**Hand-pushed hydrogen peroxide disinfection robot**

**Who needs it, and why**
- Cleanroom and animal-house teams disinfect closed, empty rooms between campaigns. Wiping by hand misses corners and takes a shift.
- One person wheels the robot in, starts it, closes the door and leaves.

**What it must do**
- Treat rooms up to 300 m³ with peroxide solution of up to 35 %, dosed at 1 to 20 g/min.
- Leave surfaces dry, with no visible wetting.
- Reach all sides of the room from one spot. The direction can be adjusted without tools.
- Bring the air back below 1 ppm without help from the building's ventilation. Start to re-entry takes 12 hours at most.
- Let people outside watch the room, stop the dosing and keep a record of the cycle.

**Size and handling**
- At most 700 mm wide, 750 mm deep and 1700 mm high, for single doors and low pipework.
- At most 100 kg without solution.
- The handle takes a 200 N push and 300 N of leaning weight.
- Smooth, level floors, 15 to 30 °C.

**Must fit**
- One 5-litre bottle, 5.7 kg full, changed without tools.
- 220 V, 50 Hz, 16 A outlets with IEC C19 leads; 3000 W at most.

**Safety and upkeep**
- If the bottle leaks, its whole content stays inside the machine.
- Electrical safety to IEC 61010-1.
- Filters and other wearing parts are changed from outside with hand tools.

**Making it**
- 120 a year.
- Built by a small maker of sheet-metal equipment. It has no press tools of its own, and two people assemble each machine.

## Design

**What 300 m³ overnight asks for**

A full bottle at 20 g/min lasts at most 5700 / 20 = 285 minutes and gives up to 19 g per m³. That leaves about seven hours for clearing the air. A fan of about 500 m³/h passes the room's volume in 0.6 h. From 500 ppm to 1 ppm takes ln 500 = 6.2 such passes if the air mixes well and the catalyst takes all the peroxide, so 3.7 h. The cycle is then about 8.5 h.

**Vapour, not fog**

A cold fogger needs no heat, but its droplets settle and wet the surfaces nearby. I evaporate the liquid instead. At 20 g/min this takes 0.33 g/s × 2.4 kJ/g = 0.8 kW, which the supply allows. Two 675 W cartridges do it. A 1000 W preheater warms the air first, so that it can carry the vapour.

A pool would let the water boil off first and leave strong peroxide behind. The feed therefore runs as a film through two ring channels of 72 cm² in all, and the rest drains away at floor level. The block is aluminium 5052, because copper breaks peroxide down. It is held at 150 °C, under a 180 °C cut-out.

In a 15 °C room a full bottle would bring 12.4 g/m³ of water to air that holds 12.8 in all, and with peroxide in the air dew forms below 100 % humidity. The controller therefore works out the saturation from the humidity and peroxide probes together, and stops the pump at 80 %. Walls 3 K colder than the air then stay dry, since air at 12 °C still holds 10.7 g/m³. A room that starts at 40 % humidity takes at most 0.4 × 12.8 / 0.65 = 8 g of solution per m³ this way.

**One cabinet, with the hot part high**

A separate aeration machine would mean a second cabinet to wheel in, so the catalyst and its fan share this one. They sit in the skirt, where their weight is low. The bottle stands in a niche at the front, the electrics at the rear, and the vaporizer between them.

With the vaporizer on the main shelf, vapour would cross about 0.65 m of duct and could condense. Raised under the head, its hood is 0.36 m from the riser's top. The blower stands upstream of the heat.

**Eight outlets and a neck that turns**

A single motor-turned nozzle would add a drive to the head and serve one side at a time. Four fixed outlets leave 90° gaps. Eight leave 45°; the head turns 45° each way by hand, and each insert tilts 20° up or down. An O-ring of 3 mm in a 2.5 mm gap, squeezed 17 %, seals the turning joint and holds the setting. Two screw heads meet a tooth at the ends of travel, which protects the cables.

**Pump and fans**

The peristaltic pump wets only its tube. Each turn moves 2π × 15 mm × 3.14 mm² = 0.3 ml, so 20 g/min takes about 59 rpm of the 100 available. One bar on that volume needs only 0.005 N m. The rest of the stepper's 0.3 N m is for squeezing the tube.

At an expected 120 m³/h and 5 mbar the blower gives 17 W to the air. At 30 % efficiency that is 0.19 N m at 2800 rpm, against 0.4 rated. The aeration fan, at 500 m³/h and 3 mbar, gives 42 W. At 50 % that is 0.32 N m at 2500 rpm, also against 0.4. All three drives are direct, on their own bearings.

**Leaning on the rail**

The rail is 304 tube, 30 × 2, and its legs stand 100 mm deep in sockets on the frame. The grip's rear lies 510 mm behind them. Leaning with 300 N puts 300 × 510 / 2 = 77 N m on each leg, or 66 MPa on a section modulus of 1155 mm³. The frame is welded mostly from 25 mm square tube with 1.5 mm walls.

Four casters of 60 kg each carry it. A rear one sees about 47 kg when somebody leans on the rail. The front two have brakes.

Under the cabinet's edge, the front wheels would touch the floor 212 mm ahead of the centre of mass. If they were blocked, an 80 kg machine would tip at 785 × 212 / 1232 = 135 N. A 200 N push needs 200 × 1232 / 785 = 314 mm. The base therefore runs out 95 mm ahead of the skirt as a foot, which sets them at 326 mm. With the foot the machine weighs at least 82 kg, and its centre of mass moves about 1 kg m / 82 kg = 12 mm forward. That leaves 314 mm, where 200 × 1232 / 804 = 306 mm are now needed. As the machine tips, each carries about 480 N, 111 mm ahead of the base's bolts. That is 53 N m, or about 85 MPa beside the opening in the base.

**Where a leak goes**

The niche's floor lies 8 mm under the opening's edge and falls 2° to two drains. Below them a sloped tray leads past a leak sensor to a removable tank of about 5.4 litres, more than a bottle. A load cell under the bottle checks the dose. There is no strap: if the bottle tips, its bail catches on a hook.

**Making 120 a year**

- Panels, boxes and plates are laser-cut and folded, mostly from 2 mm aluminium 5052. Frame parts are sawn, drilled and welded 304. The hood, riser and plenum are 316.
- The deck and head shells are thermoformed ABS, 3 mm thick, with draft and rounded edges.
- The skirt is 278 mm deep, which would thin badly in thermoforming. It is rotationally moulded in PP, with a 4 mm wall and 1° of draft.
- The grilles are the one injection moulding. Both sides take the same piece, and its louvres lean 5° so that it leaves the mould straight.
- Casters, fans, pump, catalyst, filters, sensors, controls, ball vents and slides are bought.

**Cables and hoses**

The electrics sit in a gasketed box behind the rear panel, away from the liquid joints. Front panel, top and drawer part at keyed plugs; only the two antenna leads run straight on to the router. Bare, the front sockets would let in what runs down the panel when the machine is wiped. One EPDM gasket lies under all their flanges, and a hood 40 mm deep is welded to the panel above them. Head cables pass between riser and slewing ring, outside the vapour, with a slack loop below. The feed, dosing and pan hoses run in front of the bulkhead, over the niche's floor or the tray, and have barbs and clips.

Stop button, cut-out, pressure switch, level relay and remote stop lie in one series loop. It drops the heaters, blower and pump. Aeration runs on unless the stop button itself is pressed.

**Assembly and service**

Base, skirt and frame are bolted together. The shelf, blower, electrical box and vaporizer follow, then the top with its head, the rail and the covers. The catch tank, the catalyst and the air filters go in last. The intake's air filters are behind the left grille, and the pump tube is behind the bottle. The catalyst and fan roll out 350 mm on a drawer, and the fan clears the rear sill by 11 mm.

**Check against the brief**

- *Size:* met, 620 × about 745 × 1500 mm, over the rail and brake pedals.
- *Mass:* estimated at 82 to 92 kg; to be weighed.
- *Dose, 1 to 20 g/min:* pumping met, at 3 to 59 rpm; accuracy and full evaporation to be tested.
- *300 m³ and all sides:* missed in a large room, else to be tested. Air leaves each duct at only about 1.1 m/s, and there is no distribution fan, so a large room needs fans stood in it.
- *Dry surfaces, 1 ppm and 12 hours:* a full bottle at 15 °C is missed (19 × 0.65 = 12.4 g/m³ of water on top of the room's own, where air holds 12.8 in all), so the pump stops at 8 g per m³ at most there, if the room starts at 40 % humidity. Whether that dose disinfects, whether surfaces stay dry, and the rest are to be tested; about 8.5 h by the working above.
- *Direction without tools:* met, by the turning head and tilting inserts.
- *Watching, stopping, recording:* recording met, with a printer. Watching by the four cameras, and stopping by a lead from the remote stop socket past a closed door, are to be tested.
- *Handle:* 66 MPa in the rail, and 79 MPa in a front post if it took a leg's whole moment alone. Both at most double if one side takes the whole load, and 304 yields at about 205 MPa, so the tubes meet it; the sockets' welds are to be tested. Stability isn't shown if the front wheels are blocked: an 82 kg machine then starts to tip at about 804 × 314 / 1232 = 205 N, only 2 % to spare on an estimated centre of mass. That must be measured before release, and ballast added low at the rear if it lies too far forward. Pulled back against blocked rear wheels it tips at about 145 N, so it is pushed over ramps, not pulled. A 10 mm sill would need about 350 N, so sills need a ramp.
- *Bottle:* met; it lifts 16 mm and comes out by hand.
- *Supply:* met, 2790 W and 12.7 A through a C20 inlet.
- *Leaks:* met in volume if the tank starts empty, since it holds only about 0.4 litres more than the bottle. The tray's drain passes roughly 40 ml/s, to be tested. A bottle that bursts would flood over the lip, so that case is missed.
- *15 to 30 °C:* not shown at 30 °C; how warm the closed electrical box gets is to be worked out.
- *IEC 61010-1:* stability is missed. The standard pushes at the top with a fifth of the weight, 161 N, and sideways an 82 kg machine tips at 804 × 191 / 1500 = 102 N. The rest is to be tested, with splashes on the front sockets. The data socket's flange covers only 0.5 mm of gasket above and below its opening, and an empty socket is still open to a wet cloth, so it needs a wider flange, and the open sockets need caps.
- *Upkeep with hand tools:* met for filters, catalyst, pump tube and heaters; missed for the head's O-ring, which needs the top lifted.
- *120 a year:* the processes suit it; not costed.

The screen faces front while the stop button and printer are at the rear, so the operator walks round to use both.

Next steps, not yet in the model that follows; all hold up its release:

1. Stand the bottle in a tub that holds all 5 litres and lifts out with it; work out fit and leak sensing, since the pump leaves only 5 mm behind the bottle.
2. Build in a distribution fan within the remaining 210 W; find its place, test its reach, and weigh the machine with all these additions against the 100 kg.
3. Give the head's cables a plug of their own, so that head and neck can be unscrewed through the side doors and lifted off for the O-ring; find one that passes the 18 mm between lagging and neck, and try it with hand tools.
4. Add stabilizers that swing out once the machine is parked, and work out their reach for the standard's push; put a warning against pulling on the rail.

design.py (build123d, millimetres) builds the pieces and their assembly, and ends with product, the parts list, where each made piece names the folder of its shop programs. Its other words: bodies: what moves as one, the first standing still; joins: how the copies of a body hold; joints: a tree, each at 0 in the pose drawn; rolls: how it runs on the floor; cables: drawn only; order: each copy with the way it comes from, and how far; show: about six seconds of the product at work; along: threaded on before the wire is fixed; carries: the load of its use; yearly: how many are made in a year; spec: the ratings, loads, sizes and flows of such a product; drives: what moves each axis; tools: tool points with their payload. Part 1 of 6:

FILE: design.py
"""Hydrogen peroxide room disinfection robot: a hand-pushed cabinet with a flash vaporizer, an eight-outlet head and a catalytic aeration unit."""
import functools
from math import acos, atan2, cos, degrees, hypot, radians, sin, sqrt, tan

from build123d import *


UP, DOWN, FRONT, REAR, LEFT, RIGHT = (0, 0, 1), (0, 0, -1), (0, -1, 0), (0, 1, 0), (-1, 0, 0), (1, 0, 0)
STANDING = (Align.CENTER, Align.CENTER, Align.MIN)
HANGING = (Align.CENTER, Align.CENTER, Align.MAX)


def corners(x, y):
    return [(i * x, j * y) for j in (-1, 1) for i in (-1, 1)]


def polar(r, angle):
    return (r * cos(radians(angle)), r * sin(radians(angle)))


def circle_of(r, count, start=0):
    return [polar(r, start + 360 * k / count) for k in range(count)]


def facing(point, way, across=None):
    """A place whose z points that way; on a wall its y points up."""
    way = Vector(way).normalized()
    return Location(Plane(point, across or (RIGHT if abs(way.Z) > 0.999 else Vector(UP).cross(way)), way))


# ---------------------------------------------------------------- sizes: cabinet

BODY_W, BODY_D, BODY_R = 556, 580, 55
BODY_Z, BODY_TOP, SEAM = 405, 965, 0.5
CORNER_X, CORNER_Y = BODY_W / 2 - BODY_R, BODY_D / 2 - BODY_R  # centres that the corners of all shells share
SHEET = 2  # shells, panels and boxes
SHELL_H = BODY_TOP - BODY_Z - 2 * SEAM
PANEL_W, PANEL_LIP = 306, 25
PANEL_BACK = BODY_D / 2 - SHEET
RETURN_X, SHELL_SCREW_X = 131, 140  # the side shells' hidden flanges
GRILLE_W, GRILLE_H, GRILLE_T, GRILLE_Z = 296, 150, 18, 560
GRILLE_WINDOW, GRILLE_SCREWS, GRILLE_FLANGE, LOUVRES, LOUVRE_DRAFT = (226, 128), corners(140, 66), 3, 12, 5  # the grilles' faces
SIDE_DOOR_Z, SIDE_OPENING, SIDE_DOOR_LAP = 815, (340, 230), 16  # service doors for the vaporizer on the right and the probes on the left
SIDE_DOOR_SCREWS = corners(*((size + SIDE_DOOR_LAP) / 2 for size in SIDE_OPENING))

CASTER_X, CASTER_Y, CASTER_H, CASTER_TURN = 215, (-350, 236), 98, 20  # the front ones stand far out, against tipping
CASTER_SEATS = [(x, y) for y in CASTER_Y for x in (-CASTER_X, CASTER_X)]
WHEEL_D, WHEEL_W, TRAIL = 75, 25, 24
PEDAL_PIVOT, PEDAL_TRAVEL = (0, -32, 84), 15
BASE_W, BASE_D, BASE_R, BASE_Y = 496, 654, 50, -57  # it runs out in front as a foot
BASE_T, BAND_T, BAND_H = 5, 3, 23  # the plate takes the casters' moment at a door sill
BASE_TOP = CASTER_H + BAND_H + BASE_T
CASTER_BOSS_D = 28
BASE_BOLTS, SPACER_D, SPACER_H, SPACER_HOLE = corners(185, 215), 30, 5, 32  # steel spacers carry the frame through the skirt's floor
WELD_NUT_COLLAR = 10.5  # DIN 929 M8
BASE_OPENING, BASE_OPENING_R = (446, 378), 9  # lets the aeration air out
FORMED = 3  # wall of the formed ABS shells
SKIRT_T, SKIRT_R, SKIRT_EDGE, SKIRT_DRAFT = 4, BODY_R - 1, 18, 1  # its sides have draft
SKIRT_SCREWS, SKIRT_HOLE, WASHER_ROOM = corners(100, 210) + [(-235, 0), (235, 0)], 6.5, 18  # at 1.5 N m they put 10 MPa on its floor, whatever its wall comes to
WIDE_WASHER_D, WIDE_WASHER_BORE, WIDE_WASHER_T = 15, 5.3, 1.2  # ISO 7093 M5
SKIRT_H = BODY_Z - BASE_TOP - 1
SKIRT_DOOR_W, SKIRT_DOOR_H, SKIRT_DOOR_LIP, SKIRT_DOOR_SCREW_Z = 492, 252, 16, (190, 372)  # the aeration drawer comes out behind it
SKIRT_SILL = BASE_TOP + SKIRT_H - SKIRT_DOOR_H - 2 * SEAM
# The catch tank holds a whole bottle. It is lifted over a sill in the skirt's right wall, and drawn out
TANK_L, TANK_W, TANK_H, TANK_T, TANK_R, TANK_EDGE, TANK_Y, TANK_Z = 528, 53, 238, 3, 10, 8, -197, 145
TANK_GRIP, TANK_TIES, TANK_TIE_D = (48, 22, 148, 183, 208), (-130, 0, 130), 24  # grip: depth, lip, and three heights
TANK_MOUTH, TANK_MOUTH_R, TANK_MOUTH_X = (60, 28), 10, 75
TANK_SILL, TANK_OPENING = TANK_Z + 6, (TANK_W + 6, TANK_H + 4)
RACK_T, RACK_REAR, RACK_NOTCH_W, RACK_NOTCH_Z = 1, -168, 400, 267  # its rear wall keeps hands from the fan; the catalyst box closes the notch

# Frame of 25 mm square tube
TUBE, TUBE_WALL, TUBE_R = 25, 1.5, 3
POST_X, POST_Y = 232, 238.5
FLOOR_Z, FLOOR_T, PLATE_R = BASE_TOP + SPACER_H, 3, 30
SILL_RAIL_H, VENT_HOLE = 15, 4  # the drawer's fan passes 11 above the sill rail
FRAME_Z, FRAME_TOP = FLOOR_Z + FLOOR_T, 1016
FRAME_FACE = POST_Y + TUBE / 2
SHELF_Z, SHELF_T, SHELF_W, SHELF_D = 435, 4, 528, 448
SHELF_TOP = SHELF_Z + SHELF_T
CROSS_RAIL_Z = (SHELF_Z - TUBE / 2, 947.5)
SHELF_SCREW_Y, TOP_T = 195, 5
SLEEVE_D, SLEEVE_WALL, SLEEVE_HOLE, WELD_CHAMFER = 14, 2.5, 14.1, 16  # keep the top rails from being crushed by their bolts
TOP_Z = FRAME_TOP + TOP_T
RIM_Z, RIM_R, RIM_END = BODY_Z - 7, SKIRT_R - SKIRT_T - 1.5, 268  # the plate that backs the skirt's rim
RAIL_SOCKET_D, RAIL_SOCKET_WALL, RAIL_SOCKET_BORE, RAIL_SOCKET_L, SOCKET_FLOOR_T = 38, 4, 30.4, 100, 3
RAIL_FOOT, TOP_RAIL_ENDS = FRAME_TOP - RAIL_SOCKET_L, (-195, POST_Y - TUBE / 2)

NICHE_W, NICHE_Z, NICHE_TOP, NICHE_R = 222, 530, 922, 62
NICHE_T, NICHE_PLATE, NICHE_RIM = 1, 2, 18
NICHE_BACK, NICHE_SPACER = -100, 15
NICHE_LIP, NICHE_FALL = 8, 2  # the floor lies under the opening's edge, and falls by so many degrees to the drains
NICHE_FLOOR = NICHE_Z - NICHE_LIP
NICHE_SEAL, NICHE_COLLAR_D, NICHE_COLLAR_WALL, NICHE_COLLAR_H = 1.2, 38, 2, 8  # the collar ends under the lip, so that a flood too goes to the tray
NICHE_DRAIN_D, NICHE_DRAINS = 10, [(-25, -110), (25, -110)]  # spills leave at the back, past the load cell
PUMP_WINDOW_W, PUMP_WINDOW_Z = 108, (568, 834)  # pump, filter and lance are reached behind the bottle
HOOK_W, HOOK_Y, HOOK_Z, HOOK_H = 32, -129, 825, 17  # the bail lies over it, clear of it until the bottle tips
SOCKET_Z, INLET_X, PROBE_SOCKET_X, DATA_X, SMALL_SOCKET_X = 474, -85, 9, 69, (-38, 119)
STRIP_W, STRIP_H, STRIP_T, STRIP_DROP = 270, 70, 1, 5  # the gasket under the flanges of all the front sockets
SOCKET_HOOD_Z, SOCKET_HOOD_D, SOCKET_HOOD_LIP = 515, 40, 8
BOTTLE_D, BOTTLE_Y, BOTTLE_Z = 168, -198, 539
PORT_R, PORT_Z, PORT_ANGLE, PORT_TILT, PORT_BOSS_D, PORT_BOSS_H = 71, 261, 242, 45, 17, 4
BAIL_R, BAIL_REACH, BAIL_Z, BAIL_TILT = 71, 8, 280, 9
COUPLING_THREAD, COUPLING_D, COUPLING_L, INSERT_D, INSERT_COLLAR, LATCH_Z = 12, 14, 13, 8, 3, (9, 11)
PUSH_UP_D, PUSH_UP_H = 82, 10  # the hollow in the bottle's foot

# ---------------------------------------------------------------- sizes: deck, rail, neck and head

DECK_TOP, DECK_RIM_R, DECK_R, DECK_EDGE, DECK_DRAFT = 1035, 61, 46, 14, 3
DECK_BEAD_H, DECK_BEAD_R, DECK_BEAD_BLEND = 14, 8, 4  # the rounded bead along its rim
HUMP_W, HUMP_FRONT_Z, HUMP_TOP, HUMP_REAR, HUMP_EDGE, HUMP_R, HUMP_BLEND, SLOPE = 340, 1060, 1100, 140, 8, 16, 6, 19
WEDGE_W, WEDGE_RISE, WEDGE_Y = 236, 2, (-277, -108)
SCREEN_W, SCREEN_H, SCREEN_CUTOUT, SCREEN_DEPTH, SCREEN_Y = 209, 155, (192, 138), 30, -194  # 7-inch panel cut-out
SCREEN_CUTOUT_R, SCREEN_SEAL, SCREEN_SEAL_GAP = 3.5, 2, 1.4
DECK_BOSS_D, DECK_BOSS_H, DECK_BOLT_Y = 28, DECK_TOP - FORMED - TOP_Z, (-160, 205)
RAIL_D, RAIL_WALL, RAIL_Z, RAIL_BEND = 30, 2, 1232, 75
RAIL_R, RAIL_Y, LEG_X, LEG_Y = 295, 8, POST_X, POST_Y - (TUBE + RAIL_SOCKET_D) / 2  # the hoop's radius and centre; its legs stand in sockets behind the front posts
LEGS, LEG_HOLE, DECK_BOLTS = corners(LEG_X, LEG_Y)[:2], RAIL_D + 1, [(x, y) for y in DECK_BOLT_Y for x in (-POST_X, POST_X)]
PLUG_D, PLUG_H = RAIL_D - 2 * RAIL_WALL - 0.2, 25
NECK_D, NECK_T, NECK_TOP, NECK_PLATE, NECK_BORE = 190, 3, 1181, 8, 136
HEAD_Z, HEAD_R, HEAD_TURN, HEAD_RANGE = 1293, 215, -10.5, 45
CROWN, CROWN_FLAT, BOWL, BOWL_FLAT = 83, 80, 122, 110  # half axes of the two shells, and their flat seats
OUTLETS, OUTLET_D, OUTLET_R, OUTLET_BLEND, OUTLET_TILT = 8, 104, 226, 16, 20
BALL_R, BALL_HALF, BALL_Z = 34.7, 13, -4  # the outlet's tilting insert
OUTLET_ANGLES = [360 * (k + 0.5) / OUTLETS for k in range(OUTLETS)]
CAMERA_R, CAMERA_Z, CAMERA_TILT, CAMERA_BOSS, CAMERA_ANGLES = 199, 47, 15, 36, (0, 90, 180, 270)
CAMERA_SEAL, CAMERA_SEAL_GAP = 1, 0.8  # free and squeezed
BEACON_D, BEACON_BASE_H, BEACON_H, FLUTES = 98, 38, 127, 24
# Inside the head
SLEW_OD, SLEW_ID, SLEW_H, SLEW_OUTER, SLEW_INNER, STOP_ANGLE = 170, 100, 17, 78, 60, 75
SLEW_Z = HEAD_Z - BOWL_FLAT - SLEW_H
NECK_SCREWS, SLEW_SCREWS = circle_of(80, 4, 45), circle_of(SLEW_OUTER, 4, 45)
PLENUM_AF, PLENUM_H, PLENUM_T, PLENUM_PLATE = 230, 86, 1, 1.5
PLENUM_END = PLENUM_H / 2 + PLENUM_PLATE
# The outlets belong to the shells; a silicone sleeve, free over 26, joins each to its duct on the welded plenum
DUCT_D, DUCT_WALL, DUCT_L, OUTLET_SLEEVE_AT, OUTLET_SLEEVE_L, OUTLET_TAIL, OUTLET_BOND = 70, 1, 25, 3, 68, 20, 1.5
TONGUE_T, TONGUE_H, TONGUE_D, CROWN_HOLE = 10, 32, 12, 7  # the tongues register the upper shell on the lower; it floats on the crown posts
COLLAR_D, COLLAR_H, COLLAR_BORE, SEAL_GROOVE, SEAL_WIDTH, SEAL_AT = 92, 32, 76, 80, 4, 6  # groove for O-ring 74.5 x 3
HEAD_LEG_D, HEAD_LEG_THREAD, HEAD_LEG_H = 16, 16, BOWL_FLAT - PLENUM_END
HEAD_LEG_TOE, HEAD_LEG_HOLE = 11, 11.5  # the toe passes the ABS and stands on the slewing ring
CROWN_POST_D, CROWN_POST_THREAD, CROWN_POST_H = 12, 12, CROWN_FLAT - FORMED - PLENUM_END
HEAD_LEGS, CROWN_POSTS = circle_of(SLEW_INNER, 3, STOP_ANGLE - 60), circle_of(35, 3, 45)
CENTRE_CABLE_D = 12

# ---------------------------------------------------------------- sizes: process and electrics

GASKET, GASKET_GAP, FOAM, FOAM_GAP, FOAM_W = 4, 3, 10, 7, 16  # seals, free and squeezed
LIMITER_D = 12  # ceramic washers in the gaskets set their squeeze
CAT_BOX_W, CAT_BOX_D, BAFFLE_W, BAFFLE_GAP, HEADER_Z, CAT_BOX_SCREWS = 424, 330, 24, 1, 389, corners(140, 145)
SLIDE_L, SLIDE_H, SLIDE_T, SLIDE_WEB, SLIDE_RAIL_H, SLIDE_Y, SLIDE_Z = 350, 45, 12.7, 1.2, 24, 15, 27  # telescopic slides, 45 x 12.7, with 350 of travel
SLIDE_HOLES = [(x, 0) for x in (-130, 0, 130)]
DRAWER_W = CAT_BOX_W - 2 * SHEET - 2 * SLIDE_T
DRAWER_Z, DRAWER_TOP, DRAWER_LIP, HANDLE_Z, HANDLE_HOLES = 272, 404, 40, 340, [(-48, 0), (48, 0)]  # carries catalyst and fan out between the rear rails
CAT_W, CAT_D, CAT_H, CAT_FLANGE, CAT_SCREWS, DUST_FILTER_T = 340, 280, 110, (378, 310), corners(180, 140), 10
CAT_Z = DRAWER_Z + SHEET + GASKET_GAP
FAN_D, FAN_EYE, FAN_TERMINALS, FAN_PORT = 225, 160, (58, 58), (170, 195)
INTAKE_X, INTAKE_W, INTAKE_H, INTAKE_FOAM, INTAKE_GAP = 125, 250, 212, 12, 8
INTAKE_L = BODY_W / 2 - SHEET - INTAKE_GAP - INTAKE_X
INTAKE_EAR, INTAKE_FEET = 28, [(-138, 65), (138, 65)]  # the grille's screws draw the side shell to the ears
DOWNDRAUGHT_X, DOWNDRAUGHT = 168, (62, 220)  # opening from the right intake into the catalyst box
FILTER_W, FILTER_H, FILTER_T, FILTER_RIM, FILTER_SEAT, PREFILTER_T = 184, 120, 78, FOAM_W, 40, 10  # it passes the grille's window, with a finger's room on each side
FILTER_AT = FILTER_SEAT + SHEET + FOAM_GAP
FILTER_STACK, FILTER_PLAY, FILTER_SCREWS = FOAM_GAP + FILTER_T + PREFILTER_T, 0.4, corners(102, 40)
PROBE_BAR_L, PROBE_BAR_W, PROBE_BAR_T = 160, 25, 12
DAMPER_AT, FLAP_PIVOT, FLAP_OPEN = 118, (0, 84, -4), 50
BLOWER_Y, BLOWER_Z, MOUNT_H, INLET_D, SPIGOT_L, SPIGOT_WALL = 62, 555, 15, 100, 27, 2
MOUNTS = [(x, BLOWER_Y + y) for x, y in corners(55, 62)]
PLATE = 3  # bulkhead and vaporizer shelf
BULKHEAD_Y, BULKHEAD_W, BULKHEAD_TOP, FLANGE = -82, 240, 925, 32
FRONT_PORTS, SENSOR_PORT, SENSOR_PORT_D = [(-85, 492), (85, 492)], (50, 500), 14  # mains, signals, and the scale's lead
TOP_PORT, PANEL_HOLE, PANEL_THREAD_L, PLUG_L = (210, 886), 22.5, 16, 43
POLES, POLE_D = [(-4, -2), (4, -2), (0, 3)], 2.5  # of the mains connectors
LOOM_PORTS, LOOM_PORT_D, LOOM_WINGS = {"power": (102, 92), "signals": (102, 139), "left": (-102, 120)}, 40, (256, 66, 163)  # keep the leads off the hot stack
STACK_Z, STACK_SHELF_W, STACK_W, STACK_BORE, TIES = 722, 160, 140, 122, corners(58, 58)
PREHEATER_H, BLOCK_H, HOOD_FLANGE_T = 50, 48, 3
PREHEATER_Z = STACK_Z + GASKET_GAP
BLOCK_Z = PREHEATER_Z + PREHEATER_H + GASKET_GAP
HOOD_Z = BLOCK_Z + BLOCK_H + GASKET_GAP + HOOD_FLANGE_T
# The pan is two channels round the air's chimney, 72 cm2 in all. The feed runs once through them, as a film: both ways round the inner one,
# through a notch, and both ways back along the outer one to a drain at floor level, so no pool stands and distils.
# The block is held at 150 C: 800 W, for 20 g a minute of 35 % peroxide, need 126 C in the film and 14 K more at the probe.
PAN_FLOOR, CHIMNEY_D, CHIMNEY_BORE, CHIMNEY_TOP, CAP_D, SPOKE_W = 20, 70, 64, 34, 80, 8
BLOCK_HEAT, PAN_STEP, RIB_R, RIB_T, RIB_TOP, NOTCH_W, NOTCH_ANGLE = 150, 2, 48, 2, 27, 10, 55
PAN_DRAIN_D, PAN_DRAIN_L = 6, 35
HEATER_D, HEATER_L, HEATER_Y, HEATER_Z, KEEPER_PITCH = 10, 110, (-43, 43), 10, 16
# y, z, thread and depth in the right face, behind the service door
BLOCK_TAPS = {"probe": (-20, 10, 6, 12), "cut-out": (20, 11, 4, 12), "level": (-24, 25, 6, 18), "earth": (0, 10, 4, 12),
              **{f"keeper {k}": (y, HEATER_Z + KEEPER_PITCH, 4, 12) for k, y in enumerate(HEATER_Y, 1)}}
HEATER_BORE = HEATER_L + 0.3
# x, z and depth of M10 x 1 in the front face. Its elbows reach through the bulkhead, so that all hoses lie in front of it, over the tray
ELBOW_TAPS, ELBOW_THREAD = {"lance": (-15, 31, 14), "drain": (-45, PAN_FLOOR + PAN_DRAIN_D / 2, 11)}, 10
ELBOW_D, ELBOW_NECK, ELBOW_DROP, ELBOW_PORT_D = 16, 16, 14, 22
ELBOW_FLATS, ELBOW_HEXAGON = 13, (2, 8)  # a spanner turns the stem while the head stands still
SEALING_WASHERS = {6: (10, 6.7, 1), 8: (14, 8.7, 1), 10: (16, 10.7, 1.5)}  # thread: outside, bore, thickness
HOOD_T, HOOD_H, HOOD_CONE, HOOD_BEND = 1, 48, 19, 4
# The riser floats: it pivots in a silicone sleeve on the hood, and the head's O-ring centres its turned end.
# The hood's spigot stops it 4 down and the plenum's floor 4.5 up; at either stop the ring has 13 of land to spare, and the sleeve laps it by 25.
RISER_D, RISER_TOP, LAND_D, LAND_L, LAND_LEAD, FOOT_LEAD, RISER_STOP_D = 76, 1244, 75, 40, (0.6, 2.5), (1, 4), 70
HOOD_TOP = HOOD_Z + HOOD_H + HOOD_T
RISER_Z, LAGGING_Z, LAGGING_L = HOOD_TOP + SPIGOT_L + 4, 975, 150
LANCE_D, LANCE_WALL, LANCE_IN, LANCE_OUT = 2.4, 0.4, 33, 21
GAS_PORT_D, PROBE_BOSS_D, PROBE_BOSS_H = 8.5, 14, 12
PUMP_X, PUMP_Z, PUMP_TUBE_R, PUMP_TUBE_Z = 0, 600, 15, 13
ROLLER_D, ROLLER_GAP = 10, 1.7  # roller and track squeeze the tube's two walls by 15 %
LINE_FILTER_Z, PRESSURE_Z, PRESSURE_H, DOSING_D, FEED_D = 660, 670, 24, 4, 8
PAN_HOSE_D, CHECK_VALVE_Z = 12, 486  # the valve holds the blower's 5 mbar back, and opens under 90 mm of liquid
CELL_L, CELL_W, CELL_H, CELL_PITCH, CELL_HOLES = 130, 25.4, 22, 106, (-7.5, 7.5)  # single-point cell, two M6 at each end
CELL_FOOT_X, CELL_FOOT_W, CELL_FOOT_H, CELL_FOOT_SCREWS = (-154, -94), 30, 25, (-146, -128)
SCALE_PAN_D, SCALE_PAN_T, SCALE_MAT_T, SCALE_POST_D, SUNK_HEAD = 120, 5, 1, 28, 13.5  # countersinks for ISO 10642 M6
PAN_Z = BOTTLE_Z - SCALE_MAT_T
PAN_BOSS_D, PAN_BOSS_H, PAN_BOSS_TAPER, PAN_HOLLOW_D, PAN_HOLLOW_H = 80, 9, 2, 48, 6  # the boss locates the bottle; the hollow's rim sheds drips outside the niche's collar
STOP_GAP, STOP_BOSS_D, STOP_BOSS_H = 1.3, 14, 12  # the gap is what cell and shelf bend together at 20 kg; the stop is set with a feeler gauge
CELL_TOP = SHELF_TOP + CELL_FOOT_H + CELL_H
SCALE_POST_H = PAN_Z - SCALE_PAN_T + PAN_HOLLOW_H - CELL_TOP
TRAY_W, TRAY_D, TRAY_H, TRAY_T, TRAY_TAB, TRAY_FALL = 160, 138, 15, 1, 26, 2  # it falls to the right, past the leak sensor, and runs empty
DRAIN, DRAIN_D, DRAIN_WALL, DRAIN_L = (66, -43), 16, 1, 22
DRAIN_HOSE_D, DRAIN_HOSE_AT, DRAIN_HOSE_L, LEAK_SENSOR_AT = 20, 7, 39, (-16, 29.5)
BOX_W, BOX_H, BOX_Y = 256, 476, 172
BOX_SEAL_GAP, BOX_LUG_W, BOX_LUG_TOP = 6, 24, 955  # the gap allows for the rear panel's bow; two lugs lead the seal's thrust into the upper cross rail
BOX_L = PANEL_BACK - BOX_SEAL_GAP - BOX_Y
CONTROL_Z, BOARD_Z, SWITCH_Z, SUPPLY_Z = 850, 755, 628, 510  # rows in the electrical box
BOARD_ENTRY_Z, DIN_L, DEVICE_D = 739, 184, 68
ENTRY_X, ENTRY_PITCH, ENTRY_HOLES, ENTRY_SLOT = 106, 12, 8, (14, 102)
ENTRIES = [(-1, CONTROL_Z), (1, CONTROL_Z), (1, BOARD_ENTRY_Z), (-1, SWITCH_Z), (1, SWITCH_Z), (-1, SUPPLY_Z)]
BOARD_W, BOARD_H, BOARD_R, BOARD_T, BOARD_LIFT, BOARD_HOLES = 110, 70, 3, 1.6, 8, corners(50, 30)
BOARD_TERMINALS = {"supply": (0, -27), "signals": (-5, 27), "motor": (-46, 8), "beacon": (-46, -14)}
STUD_FLANGE_D, STUD_FLANGE = 5.5, 0.8  # ISO 13918 PT M4
STOP_X, PRINTER_X, REAR_FITTINGS_Z = 75, -25, 750
ANTENNAS = [(-130, 60), (130, 60)]  # on the top plate, under the deck's ABS
WINDOW_FLANGE, WINDOW_CLEAR, WINDOW_H, WINDOW_GASKET, WINDOW_HOLES, WINDOW_HINGE = (136, 96), (106, 70), 16, 1, corners(62, 42), (0, 41.5, 17.5)  # over breaker and printer
BREAKER_LIFT, BREAKER_HOLES, LUG_T, LUG_L = 41, [(-11, 0), (11, 0)], 0.8, 16  # the breaker's nose stands in the rear panel
FUSES = {"Heater fuse": "FF 10 A", "Preheater fuse": "FF 6.3 A", "Blower fuse": "T 2 A", "Fan fuse": "T 2 A", "Supply fuse": "T 2 A"}
# name: x of its middle, row, width, height
DEVICES = {
    "Controller": (-56, CONTROL_Z, 70, 100), "Analogue module": (3, CONTROL_Z, 45, 100), "Radio router": (45, CONTROL_Z, 35, 100), "Level relay": (76, CONTROL_Z, 22.5, 100),
    "Contactor": (61, SWITCH_Z, 36, 90), "Heater relay": (-80, SWITCH_Z, 23, 90), "Preheater relay": (-50, SWITCH_Z, 23, 90),
    "Blower relay": (14, SWITCH_Z, 18, 90), "Fan relay": (33, SWITCH_Z, 18, 90), "Breaker": (-45, SUPPLY_Z, 36, 90), "Mains filter": (-7, SUPPLY_Z, 36, 90),
    "Power supply": (48, SUPPLY_Z, 70, 90), "Earth terminal": (-71, SUPPLY_Z, 12, 90), "Stop terminal": (86, SWITCH_Z, 12, 90),
    **{name: (8.5 * (k - 4), SWITCH_Z, 8, 72) for k, name in enumerate(FUSES)},
}

# ---------------------------------------------------------------- places

SHELF = Pos(0, 0, SHELF_Z)
SIDE_SHELLS = [Pos(0, 0, BODY_Z + SEAM) * Rot(0, 0, a) for a in (0, 180)]
FRONT_PANEL, REAR_PANEL = SIDE_SHELLS[0], SIDE_SHELLS[1]
STRIP = facing((0, -BODY_D / 2, SOCKET_Z - STRIP_DROP), FRONT)
GRILLES = [facing((s * BODY_W / 2, 0, GRILLE_Z), (s, 0, 0)) for s in (1, -1)]
SIDE_DOORS = [facing((s * BODY_W / 2, 0, SIDE_DOOR_Z), (s, 0, 0)) for s in (1, -1)]
SKIRT_DOOR = facing((0, PANEL_BACK, SKIRT_SILL + 2 * SEAM + SKIRT_DOOR_H / 2), FRONT)
AERATION_INTAKE, GASSING_INTAKE = (facing((s * INTAKE_X, 0, SHELF_TOP + INTAKE_H / 2), (s, 0, 0)) for s in (1, -1))
DAMPER = AERATION_INTAKE * Pos(0, 0, DAMPER_AT)
FILTER = facing((-INTAKE_X, 0, GRILLE_Z), LEFT)
CAT_BOX, DRAWER = facing((0, 0, SHELF_Z), DOWN), Pos(0, 0, DRAWER_Z)
HANDLE = facing((0, CAT_BOX_D / 2 + SHEET, HANDLE_Z), REAR)
SLIDES = [facing((s * (CAT_BOX_W / 2 - SHEET), SLIDE_Y, DRAWER_Z + SLIDE_Z), (-s, 0, 0)) for s in (1, -1)]
SLIDE_RAILS = [p * Pos(0, 0, SLIDE_T) * Rot(180, 0, 0) for p in SLIDES]
TANK = Pos(0, TANK_Y, TANK_Z)
BLOWER = Pos(0, BLOWER_Y, BLOWER_Z)
BULKHEAD = Pos(0, BULKHEAD_Y, SHELF_TOP)
STACK_SHELF = Pos(0, 0, STACK_Z)
BOX = facing((0, BOX_Y, SHELF_TOP + BOX_H / 2), REAR)
BOARD = facing((0, BOX_Y + SHEET + BOARD_LIFT, BOARD_Z), REAR)
BULKHEAD_FACE = BULKHEAD_Y - PLATE  # pump, filter, pressure switch and elbows stand in the niche's window, over the drip tray
PUMP = facing((PUMP_X, BULKHEAD_FACE, PUMP_Z), FRONT)
LINE_FILTER = Pos(PUMP_X + PUMP_TUBE_R, BULKHEAD_FACE - PUMP_TUBE_Z, LINE_FILTER_Z)
PRESSURE_SWITCH = facing((PUMP_X - PUMP_TUBE_R, BULKHEAD_FACE, PRESSURE_Z), FRONT)
CELL_FOOT = Pos(0, BOTTLE_Y, SHELF_TOP)
TRAY = Pos(10, BULKHEAD_FACE - TRAY_D / 2, SHELF_TOP + (TRAY_W / 2 - 2 * TRAY_T) * sin(radians(TRAY_FALL))) * Rot(0, TRAY_FALL, 0)
DRAIN_MOUTH = TRAY * Pos(*DRAIN, TRAY_T) * Rot(180, 0, 0)
BOTTLE = Pos(0, BOTTLE_Y, BOTTLE_Z)
PORT = Rot(0, 0, PORT_ANGLE) * Pos(PORT_R, 0, PORT_Z) * Rot(0, PORT_TILT, 0) * Pos(0, 0, PORT_BOSS_H)
INSERT = BOTTLE * PORT * Pos(0, 0, COUPLING_L)
HOOD = Pos(0, 0, HOOD_Z)
GAS_PORT = facing((0.2 - STACK_BORE / 2 - HOOD_T + HOOD_CONE / 2, 0, HOOD_TOP - HOOD_CONE / 2 - 0.4), (-1, 0, 1))
NICHE_FRONT = STUD_FLANGE + NICHE_PLATE - PANEL_BACK  # the studs' flanges set the seal's squeeze
NICHE_FLANGE, NICHE_END = facing((0, NICHE_FRONT, 0), FRONT), facing((0, NICHE_BACK, 0), FRONT)
NICHE_DEPTH = NICHE_BACK - NICHE_PLATE - NICHE_FRONT
LINER = Pos(0, NICHE_FRONT, NICHE_FLOOR) * Rot(-NICHE_FALL, 0, 0)
LEAK_SENSOR = TRAY * facing((TRAY_W / 2 - TRAY_T, *LEAK_SENSOR_AT), LEFT)
STOP_BOSS = Pos(0, BOTTLE_Y, SHELF_TOP)  # passes the tray's floor, and stands on the shelf
DECK = Pos(0, 0, BODY_TOP)
HUMP_FRONT = -CORNER_Y - DECK_R + (HUMP_FRONT_Z - DECK_TOP) * tan(radians(DECK_DRAFT))
SCREEN = Pos(0, SCREEN_Y, HUMP_FRONT_Z + (SCREEN_Y - HUMP_FRONT) * tan(radians(SLOPE))) * Rot(SLOPE, 0, 0) * Pos(0, 0, WEDGE_RISE)
BEZEL = SCREEN * Pos(0, 0, SCREEN_SEAL_GAP)
HEAD = Pos(0, 0, HEAD_Z) * Rot(0, 0, HEAD_TURN)
OUTLET_SEATS = [facing((*polar(OUTLET_R, a), 0), (*polar(1, a), 0)) for a in OUTLET_ANGLES]
CAMERA_SEATS = [facing((*polar(CAMERA_R, a), CAMERA_Z), (*polar(1, a), tan(radians(CAMERA_TILT)))) for a in CAMERA_ANGLES]
CASTERS = [Pos(x, y, 0) * Rot(0, 0, CASTER_TURN) for x, y in CASTER_SEATS]
PROBES = {"Peroxide probe": -BLOWER_Y, "Humidity probe": 0, "Airflow probe": BLOWER_Y}  # behind the filter
PROBE_BAR = Pos(-INTAKE_X - FILTER_SEAT / 2 - 1, 0, SHELF_TOP + INTAKE_H)
PROBE_SEATS = {name: PROBE_BAR * Pos(0, y, PROBE_BAR_T) for name, y in PROBES.items()}
FRONT_MAINS, FRONT_SIGNALS = (facing((x, BULKHEAD_FACE, z), FRONT) for x, z in FRONT_PORTS)
FAN_SOCKET, TOP_SOCKET = facing((*FAN_PORT, SHELF_Z), DOWN), facing((BOX_W / 2, *TOP_PORT), RIGHT)


def on_front(x):
    return facing((x, -BODY_D / 2 - STRIP_T, SOCKET_Z), FRONT)


def on_rear(x):
    return facing((x, BODY_D / 2, REAR_FITTINGS_Z), REAR)


def on_rail(x, z):
    return facing((x, BOX_Y + SHEET, z), REAR)


def on_block(y, z, *_):
    return facing((STACK_W / 2, y, BLOCK_Z + z), RIGHT)


BREAKER = on_rail(*DEVICES["Breaker"][:2]) * Pos(0, 0, BREAKER_LIFT)
FRAME_EARTHS = [Pos(x, y, SHELF_TOP) * Rot(0, 0, a) for x, y, a in ((-170, 195, -90), (195, 180, 0), (-195, 180, 180))]
ELBOW_SEATS = {name: facing((x, -STACK_W / 2, BLOCK_Z + z), FRONT) for name, (x, z, _) in ELBOW_TAPS.items()}
LANCE, PAN_DRAIN = (seat * Pos(0, 0, SEALING_WASHERS[ELBOW_THREAD][2]) for seat in ELBOW_SEATS.values())
ELBOW_PORTS = [(x, BLOCK_Z + z) for x, z, _ in ELBOW_TAPS.values()]
LANCE_REACH, DRAIN_REACH = (LANCE.position.Y - BULKHEAD_FACE + out for out in (PUMP_TUBE_Z, NICHE_SPACER / 2))  # to their barbs
LANCE_TAIL, DRAIN_TAIL = (elbow * facing((0, -ELBOW_DROP, reach), FRONT) for elbow, reach in ((LANCE, LANCE_REACH), (PAN_DRAIN, DRAIN_REACH)))
CHECK_VALVE = Pos(DRAIN_TAIL.position.X, DRAIN_TAIL.position.Y, CHECK_VALVE_Z)
PRESSURE_TAILS = [facing((0, s * PRESSURE_H / 2, PUMP_TUBE_Z), (0, s, 0)) for s in (-1, 1)]
LEVEL_PROBE = on_block(*BLOCK_TAPS["level"]) * Pos(0, 0, SEALING_WASHERS[6][2])
GAS_PROBE = GAS_PORT * Pos(0, 0, PROBE_BOSS_H + SEALING_WASHERS[8][2])
WINDOWS = [facing((x, BODY_D / 2, z), REAR) for x, z in (DEVICES["Breaker"][:2], (PRINTER_X, REAR_FITTINGS_Z))]
UNIT_EARTHS = {"block": on_block(*BLOCK_TAPS["earth"]) * Rot(0, 0, -90), "preheater": facing((-STACK_W / 2, 30, PREHEATER_Z + 25), LEFT, REAR),
               "blower": BLOWER * facing((114, 0, 32), RIGHT)}
PANEL_EARTHS = {"front": facing((-125, -PANEL_BACK, 500), REAR, DOWN), "rear": facing((-95, PANEL_BACK, 770), FRONT, DOWN)}
SHELL_EARTHS = {side: facing((s * (PANEL_W / 2 + SEAM), 270, 480), (s, 0, 0), UP) for side, s in (("right", 1), ("left", -1))}  # in the hidden webs
COVER_LUGS = {cover: stud * Pos(0, 0, lift) for studs, lift in ((PANEL_EARTHS, STUD_FLANGE), (SHELL_EARTHS, SHEET)) for cover, stud in studs.items()}


def level(points, z, way=UP):
    return [facing((x, y, z), way) for x, y in points]


def wall(points, y, way):
    return [facing((x, y, z), way) for x, z in points]


def on(place, points, z=0):
    return [place * Pos(x, y, z) for x, y in points]


# ---------------------------------------------------------------- fixings: group -> piece, places (z out of the work)

# Screws in tapped holes and nuts, and the casters' stems, take medium threadlocker
FIXINGS = {}
PITCH = {3: 0.5, 4: 0.7, 5: 0.8, 6: 1, 8: 1.25, 12: 1.75}
CLEAR = {3: 3.4, 4: 4.5, 5: 5.5, 6: 6.6, 8: 9, 12: 12.5}  # clearance holes
CLINCH = {3: 4.2, 4: 5.4, 5: 6.4, 6: 8.7}  # holes for self-clinching nuts and standoffs
RIVET_NUT_D, RIVET_NUT_HEAD, RIVET_NUT_L = 7, 8, 9
SETTING_HOLE = 6.6  # for the covers' M5 screws: lets their seams be set by 0.8 each way
SPACER_FLATS, SPACER_LENGTHS = 10, (8, 15, 35, 40, 95)  # hexagon spacers: 52 mm2 of seat round a setting hole


def fix(group, piece, places, nut=None, grip=0):
    """A group of like fixings, and the nuts that lie grip behind their seats."""
    FIXINGS[group] = (piece, places)
    if nut:
        FIXINGS[group + " nuts"] = (nut, [p * Pos(0, 0, -grip) * Rot(180, 0, 0) for p in places])


SHELL_FIXINGS = [(s * SHELL_SCREW_X, z) for s in (1, -1) for z in CROSS_RAIL_Z]
NICHE_SCREWS = [(s * x, z) for x, z in ((70, 590), (50, 850)) for s in (-1, 1)]
NICHE_STUDS = [(x, 705 + z) for x, z in corners((NICHE_W + NICHE_RIM) / 2, 100)] + [(x, NICHE_FLOOR - NICHE_RIM / 2) for x in (-45, 45)]
STACK_SCREWS = [(x, STACK_Z - 20) for x in (-55, 55)]
CLAMP_SCREWS = corners(80, 45)
SKIRT_DOOR_SCREWS = [(x, z) for x in (-POST_X, POST_X) for z in SKIRT_DOOR_SCREW_Z]
fix("base", "Cap screw M8x20", level(BASE_BOLTS, BASE_TOP - BASE_T, DOWN), "Weld nut M8", FLOOR_T + SPACER_H + BASE_T)
fix("skirt", "Button screw M5x20", level(SKIRT_SCREWS, BASE_TOP - BASE_T, DOWN), "Lock nut M5", BASE_T + SKIRT_T + WIDE_WASHER_T)
fix("skirt washers", "Wide washer M5", level(SKIRT_SCREWS, BASE_TOP + SKIRT_T))
fix("skirt door spacers", "Hex spacer M5x35", wall(SKIRT_DOOR_SCREWS, FRAME_FACE, REAR), "Rivet nut M5")
fix("skirt door", "Black screw M5x10", wall(SKIRT_DOOR_SCREWS, PANEL_BACK, REAR))
fix("catalyst box", "Button screw M5x10", level(CAT_BOX_SCREWS, SHELF_TOP), "Clinch nut M5", SHELF_T + SHEET)
fix("drawer", "Button screw M5x10", wall([(x, (HEADER_Z + DRAWER_TOP) / 2) for x in (-120, 120)], CAT_BOX_D / 2 + SHEET, REAR), "Clinch nut M5", 2 * SHEET)
fix("handle", "Button screw M4x10", [p * Rot(180, 0, 0) for p in on(HANDLE, HANDLE_HOLES, -SHEET)])
for group, seats in (("slides", SLIDES), ("slide rails", SLIDE_RAILS)):
    fix(group, "Button screw M4x8", [p for seat in seats for p in on(seat, SLIDE_HOLES, SLIDE_WEB)], "Clinch nut M4", SLIDE_WEB + SHEET)
fix("fan", "Button screw M5x12", level(corners(110, 110), DRAWER_Z + SHEET))
fix("catalyst", "Cap screw M6x12", level(CAT_SCREWS, CAT_Z + 2), "Clinch nut M6", CAT_Z + 2 - DRAWER_Z)
fix("shelf", "Button screw M5x16", level(corners(POST_X, SHELF_SCREW_Y), SHELF_TOP), "Rivet nut M5", SHELF_T)
fix("mounts", "Rubber mount", level(MOUNTS, SHELF_TOP), "Clinch nut M5", SHELF_T)
fix("blower", "Button screw M5x8", level(MOUNTS, SHELF_TOP + MOUNT_H + 3))
for intake, s in (("aeration intake", 1), ("gassing intake", -1)):
    fix(intake, "Button screw M5x10", level([(s * (INTAKE_X + out), y) for y, out in INTAKE_FEET], SHELF_TOP + SHEET), "Clinch nut M5", SHEET + SHELF_T)
fix("filter spacers", "Hex spacer M5x95", on(FILTER, FILTER_SCREWS, FILTER_SEAT + SHEET), "Clinch nut M5", SHEET)
fix("filter clamp", "Button screw M5x10", on(FILTER, FILTER_SCREWS, FILTER_SEAT + FILTER_STACK + 2 * SHEET))
fix("damper", "Button screw M5x12", level([(INTAKE_X + DAMPER_AT + 8, y) for y in (-90, 90)], SHELF_TOP + INTAKE_H))
fix("bulkhead", "Button screw M5x10", level([(x, BULKHEAD_Y + 20) for x in (-100, 100)], SHELF_TOP + PLATE), "Clinch nut M5", PLATE + SHELF_T)
fix("box", "Button screw M5x10", level([(x, BOX_Y + 38) for x in (-95, 95)], SHELF_TOP + SHEET), "Clinch nut M5", SHEET + SHELF_T)
fix("frame earth", "Button screw M5x8", [p * Pos(0, 0, LUG_T) for p in FRAME_EARTHS], "Clinch nut M5", LUG_T + SHELF_T)
fix("cell", "Sunk screw M6x35", level([(-CELL_PITCH, BOTTLE_Y + y) for y in CELL_HOLES], SHELF_TOP, DOWN))
fix("cell foot", "Cap screw M5x35", on(CELL_FOOT, [(x, 0) for x in CELL_FOOT_SCREWS], CELL_FOOT_H), "Clinch nut M5", CELL_FOOT_H + SHELF_T)
fix("tray", "Button screw M4x8", [TRAY * facing((0, TRAY_D / 2 - TRAY_T, TRAY_TAB), FRONT)], "Clinch nut M4", TRAY_T + PLATE)
fix("leak sensor", "Button screw M4x10", [LEAK_SENSOR * Pos(0, 0, 3)], "Flange nut M4", 3 + TRAY_T)
fix("overload stop", "Hexagon bolt M5x16", [Pos(0, BOTTLE_Y, CELL_TOP - CELL_H - STOP_GAP - 3.5)])
fix("overload stop nut", "Nut M5", [STOP_BOSS * Pos(0, 0, STOP_BOSS_H)])
fix("stack front", "Button screw M5x10", wall(STACK_SCREWS, BULKHEAD_FACE, FRONT), "Clinch nut M5", 2 * PLATE)
fix("stack rear", "Button screw M5x10", wall(STACK_SCREWS, BOX_Y + SHEET, REAR), "Clinch nut M5", SHEET + PLATE)
fix("ties", "Cap screw M6x120", level(TIES, HOOD_Z), "Clinch nut M6", HOOD_Z - STACK_Z + PLATE)
fix("keeper", "Button screw M4x8", [on_block(y, HEATER_Z + KEEPER_PITCH) * Pos(0, 0, SHEET) for y in HEATER_Y])
for unit, lug in UNIT_EARTHS.items():
    fix(f"{unit} earth", "Button screw M4x8", [lug * Pos(0, 0, LUG_T)])
for socket, seats, sheet in (("fan", [FAN_SOCKET], SHELF_T), ("front", [FRONT_MAINS, FRONT_SIGNALS], PLATE), ("top", [TOP_SOCKET], SHEET)):
    fix(f"{socket} socket nuts", "Socket nut", [p * Pos(0, 0, -sheet) * Rot(180, 0, 0) for p in seats])
fix("pump", "Button screw M4x10", on(PUMP, [(-31, 0), (31, 0)], 3), "Clinch nut M4", 3 + PLATE)
fix("line filter", "Button screw M4x10", wall([(PUMP_X + PUMP_TUBE_R + 17, LINE_FILTER_Z + 20)], BULKHEAD_FACE - 3, FRONT), "Clinch nut M4", 3 + PLATE)
fix("pressure switch nut", "Thin nut M8", [PRESSURE_SWITCH * Pos(0, 0, -PLATE) * Rot(180, 0, 0)])
fix("rails", "Button screw M4x8", [p for z in (CONTROL_Z, SWITCH_Z, SUPPLY_Z) for p in on(on_rail(0, z), [(-85, 0), (85, 0)], 1)], "Clinch nut M4", 1 + SHEET)
fix("breaker spacers", "Hex spacer M5x40", on(BREAKER, BREAKER_HOLES, 1 - BREAKER_LIFT), "Clinch nut M5", 1 + SHEET)
fix("breaker rail", "Button screw M5x8", on(BREAKER, BREAKER_HOLES, 1))
fix("board", "Pan screw M3x6", on(BOARD, BOARD_HOLES, BOARD_T))
fix("board standoffs", "Standoff M3x10", on(BOARD, BOARD_HOLES, -BOARD_LIFT - SHEET))
fix("shell front", "Button screw M5x12", wall(SHELL_FIXINGS, -FRAME_FACE - SHEET, FRONT), "Rivet nut M5", SHEET)
fix("shell rear", "Hex spacer M5x35", wall(SHELL_FIXINGS, FRAME_FACE + SHEET, REAR), "Rivet nut M5", SHEET)
fix("rear panel", "Button screw M5x10", wall(SHELL_FIXINGS, BODY_D / 2, REAR))
for side, grille, door in zip(SHELL_EARTHS, GRILLES, SIDE_DOORS):
    fix(f"{side} grille", "Black screw M5x10", on(grille, GRILLE_SCREWS, GRILLE_FLANGE))
    fix(f"{side} grille spacers", "Hex spacer M5x8", on(grille, GRILLE_SCREWS, -INTAKE_GAP - SHEET), "Clinch nut M5", SHEET)
    fix(f"{side} door", "Button screw M4x8", on(door, SIDE_DOOR_SCREWS, SHEET), "Clinch nut M4", 2 * SHEET)
fix("panel studs", "Weld stud M4x8", wall(NICHE_STUDS, -PANEL_BACK, REAR))
fix("panel nuts", "Flange nut M4", wall(NICHE_STUDS, NICHE_FRONT, REAR))
for cover, seat in (PANEL_EARTHS | SHELL_EARTHS).items():
    fix(f"{cover} earth stud", "Weld stud M4x8" if cover in PANEL_EARTHS else "Clinch stud M4x10", [seat])
    fix(f"{cover} earth nut", "Flange nut M4", [COVER_LUGS[cover] * Pos(0, 0, LUG_T)])
fix("niche", "Button screw M5x10", wall(NICHE_SCREWS, NICHE_BACK - NICHE_PLATE, FRONT))
fix("niche spacers", "Hex spacer M5x15", wall(NICHE_SCREWS, BULKHEAD_FACE, FRONT), "Clinch nut M5", PLATE)
INLET_HOLES, SMALL_HOLES, PROBE_HOLES, DATA_HOLES, PRINTER_HOLES = [(-21, 0), (21, 0)], [(0, -13), (0, 13)], circle_of(17, 4), [(-12.5, 0), (12.5, 0)], [(-46, 0), (46, 0)]
fix("black sockets", "Black screw M3x8", on(on_front(INLET_X), INLET_HOLES, 2) + [p for x in SMALL_SOCKET_X for p in on(on_front(x), SMALL_HOLES, 2)], "Nut M3", 2 + STRIP_T + SHEET)
fix("metal sockets", "Pan screw M3x8", on(on_front(PROBE_SOCKET_X), PROBE_HOLES, 2), "Nut M3", 2 + STRIP_T + SHEET)
fix("jack posts", "Jack post", [p * Rot(0, 0, 30) for p in on(on_front(DATA_X), DATA_HOLES, 2)], "Nut M3", 2 + STRIP_T + SHEET)
fix("windows", "Black screw M3x10", [p for seat in WINDOWS for p in on(seat, WINDOW_HOLES, WINDOW_GASKET + 3)], "Nut M3", WINDOW_GASKET + 3 + SHEET)
fix("printer", "Black screw M3x8", on(on_rear(PRINTER_X), PRINTER_HOLES, 2), "Nut M3", 2 + SHEET)
fix("pan", "Sunk screw M6x70", level([(0, BOTTLE_Y + y) for y in CELL_HOLES], PAN_Z + PAN_BOSS_H))
fix("screen", "Button screw M4x8", [p * Rot(180, 0, 0) for p in on(BEZEL, CLAMP_SCREWS, -SCREEN_DEPTH - SHEET)])
fix("neck", "Button screw M5x12", level(NECK_SCREWS, FRAME_TOP, DOWN))
fix("slewing ring", "Cap screw M5x16", level(SLEW_SCREWS, SLEW_Z + 8))
fix("head", "Cap screw M5x30", [p * Rot(180, 0, 0) for p in on(HEAD, HEAD_LEGS, SLEW_Z + 1 - HEAD_Z)])
fix("beacon", "Button screw M4x16", on(HEAD, CROWN_POSTS, CROWN_FLAT + 3))
fix("camera nuts", "Thin nut M12", [HEAD * p * Pos(0, 0, -FORMED) * Rot(180, 0, 0) for p in CAMERA_SEATS])
fix("antenna nuts", "Thin nut M12", level(ANTENNAS, FRAME_TOP, DOWN))
fix("rail", "Cap screw M8x25", level(LEGS, RAIL_FOOT - SOCKET_FLOOR_T, DOWN))
fix("deck", "Cap screw M8x40", level(DECK_BOLTS, FRAME_TOP - TUBE, DOWN))

def places(piece):
    return [p for name, group in FIXINGS.values() if name == piece for p in group]


def copies(group):
    """The names of a group's copies, as the assembly numbers them."""
    piece, mine = FIXINGS[group]
    before = sum(len(p) for name, p in list(FIXINGS.values())[:list(FIXINGS).index(group)] if name == piece)
    return [f"{piece}-{before + k + 1}" for k in range(len(mine))]


# ---------------------------------------------------------------- features that many pieces use


def holes(groups, d, place=Location(), reach=14):
    """Holes for groups of fixings, through the piece that stands at place."""
    with Locations(*[place.inverse() * p for group in groups for p in FIXINGS[group][1]]):
        Hole(d / 2, reach)


def disc(d, z0, z1, at=((0, 0),), mode=Mode.ADD):
    with Locations(*[(x, y, z0) for x, y in at]):
        Cylinder(d / 2, z1 - z0, align=STANDING, mode=mode)


def slab(w, h, z0, z1, at=((0, 0),), mode=Mode.ADD):
    with Locations(*[(x, y, z0) for x, y in at]):
        Box(w, h, z1 - z0, align=STANDING, mode=mode)


def rounded(w, h, r, plane=Plane.XY):
    with BuildSketch(plane) as outline:
        RectangleRounded(w, h, r)
    return outline.sketch


def profile(points, radii=None, plane=Plane.XZ):
    """A closed outline; radii rounds the corners of those numbers."""
    with BuildSketch(plane) as outline:
        Polygon(*points, align=None)
        for k, r in (radii or {}).items():
            fillet(outline.vertices().sort_by_distance(points[k])[0], r)
    return outline.sketch


def folded(plane, line, t, radii=None):
    """The section of a bent sheet about its middle line; inside radii are one thickness unless given."""
    line = [Vector(p) for p in line]
    normals = [Vector(UP).cross((b - a).normalized()) for a, b in zip(line, line[1:])]
    mitres = [normals[0], *((p + q) / (1 + p.dot(q)) for p, q in zip(normals, normals[1:])), normals[-1]]
    left, right = ([p + m * s * t / 2 for p, m in zip(line, mitres)] for s in (1, -1))
    bends = {}
    for k, (p, q) in enumerate(zip(normals, normals[1:]), 1):
        r, to_left = (radii or {}).get(k, t), p.cross(q).Z > 0
        bends[k], bends[2 * len(line) - 1 - k] = r + t * (not to_left), r + t * to_left
    return profile([(p.X, p.Y) for p in left + right[::-1]], bends, plane)


def open_box(w, h, depth, t, lip=0):
    """A box folded up from its back, with a lip outward (or inward, if negative) on its side walls. Its corners and their reliefs are welded shut; the beads are left out"""
    for plane, across, along, turn in ((Plane.XZ, w, h, lip), (Plane.YZ, h, w, 0)):
        x = (across - t) / 2
        rim = [(x, depth - t / 2), (across / 2 + turn, depth - t / 2)] if turn else [(x, depth)]
        for half, reach in (([(x, t / 2), (x, 3 * t)], along / 2 - 3 * t), ([(x, 3 * t), *rim], along / 2 - t - 0.2)):
            mirrored = [(-u, v) for u, v in half[::-1]]
            for line in ([mirrored + half] if half[0][1] < t else [mirrored, half]):
                extrude(folded(plane, line, t), reach, both=True)


def round_tube(d, thickness, length):
    with BuildPart() as tube:
        disc(d, 0, length)
        disc(d - 2 * thickness, 0, length, mode=Mode.SUBTRACT)
    return tube.part


def ring_section(path, d, bore):
    with BuildSketch(Plane(path @ 0, z_dir=path % 0)) as section:
        Circle(d / 2)
        Circle(bore / 2, mode=Mode.SUBTRACT)
    return section.sketch


def frame_seal(w, h, t, width):
    with BuildPart() as seal:
        extrude(rounded(w, h, 6), t)
        extrude(rounded(w - 2 * width, h - 2 * width, 3), t, mode=Mode.SUBTRACT)
    return seal.part


def rim_seal(w, h, t):
    """Foam that the rim of a box of that size presses into."""
    return frame_seal(w - SHEET + FOAM_W, h - SHEET + FOAM_W, t, FOAM_W)


def tapped_rod(d, length, thread, depth, toe=None):
    """A post, tapped from z = 0, where it may have a toe as long as a shell is thick; the drill goes three pitches further."""
    core, end, r = (thread - PITCH[thread]) / 2, depth + 3 * PITCH[thread], (toe or d) / 2
    rim = [(r - 0.5, 0), (r, 0.5), *([(r, FORMED), (d / 2, FORMED)] if toe else [])]
    with BuildPart() as rod:
        revolve(profile([(thread / 2, 0), *rim, (d / 2, length), (0, length), (0, end + core * 0.6), (core, end), (core, depth), (thread / 2, depth)]), Axis.Z)
    return rod.part


def bush(d, length, bore):
    """A turned bush, chamfered at z = 0."""
    with BuildPart() as part:
        revolve(profile([(bore / 2, 0), (d / 2 - 0.5, 0), (d / 2, 0.5), (d / 2, length), (bore / 2, length)]), Axis.Z)
    return part.part


# ---------------------------------------------------------------- base and casters


def make_base_plate():
    with BuildPart() as plate:
        with BuildSketch():
            with Locations((0, BASE_Y)):
                RectangleRounded(BASE_W, BASE_D, BASE_R)
            RectangleRounded(*BASE_OPENING, BASE_OPENING_R, mode=Mode.SUBTRACT)
            with Locations(*CASTER_SEATS):
                Circle(7, mode=Mode.SUBTRACT)
        extrude(amount=BASE_T)
        disc(CLEAR[8], 0, BASE_T, BASE_BOLTS, Mode.SUBTRACT)
        disc(CLEAR[5], 0, BASE_T, SKIRT_SCREWS, Mode.SUBTRACT)
    return plate.part


def make_base_band():
    x, y = (BASE_W - BAND_T) / 2, (BASE_D - BAND_T) / 2
    line = [(SEAM, y), (x, y), (x, -y), (-x, -y), (-x, y), (-SEAM, y)]
    with BuildPart() as band:
        extrude(folded(Plane.XY, line, BAND_T, dict.fromkeys(range(1, 5), BASE_R - BAND_T)), BAND_H, dir=UP)
    return band.part


def make_foot_cap():  # closes the holes over the front casters' stems
    with BuildPart() as cap:
        disc(18, 0, 1.5)
        disc(14.04, -2.5, 0)  # a press fit, since the boss below leaves no edge to snap behind
    return cap.part


def make_caster_boss():
    return bush(CASTER_BOSS_D, BAND_H, 12)  # takes the M12 x 25 stem


def make_shell_spacer():
    return round_tube(SPACER_D, (SPACER_D - CLEAR[8]) / 2, SPACER_H)


def make_caster_stem():
    with BuildPart() as stem:
        revolve(profile([(0, 77.5), (14, 77.5), (14, 79.8), (8, 79.8), (8, 89.2), (23, 89.2), (23, 91), (19, 93), (0, 93)]), Axis.Z)
        with BuildSketch(Plane.XY.offset(93)):
            RegularPolygon(9.5, 6, major_radius=False)
        extrude(amount=CASTER_H - 93)
        disc(12, CASTER_H, CASTER_H + 25)
    return stem.part


def make_caster_fork():
    cheek, axle = WHEEL_W / 2 + 2, (-TRAIL, WHEEL_D / 2)
    with BuildPart() as fork:
        revolve(profile([(8.1, 80), (25, 80), (25, 86), (22, 89), (8.1, 89)]), Axis.Z)
        for x in (cheek, -cheek - 2.5):
            extrude(profile([(20, 82), (-26, 82), (-26, 88), (-38, 88), (-36, 28), (-16, 28), (20, 70)], {4: 9, 5: 12}, Plane.YZ.offset(x)), 2.5, dir=RIGHT)
        with BuildSketch(Plane.YZ):
            with Locations(axle):
                Circle(4)
            with Locations(PEDAL_PIVOT[1:]):
                Circle(1.9)
        extrude(amount=cheek + 2.5, both=True)
        for x in (cheek + 2.5, -cheek - 8):  # the axle bolt's head and nut
            with BuildSketch(Plane.YZ.offset(x)):
                with Locations(axle):
                    RegularPolygon(6.5, 6, major_radius=False)
            extrude(amount=5.5)
    return fork.part
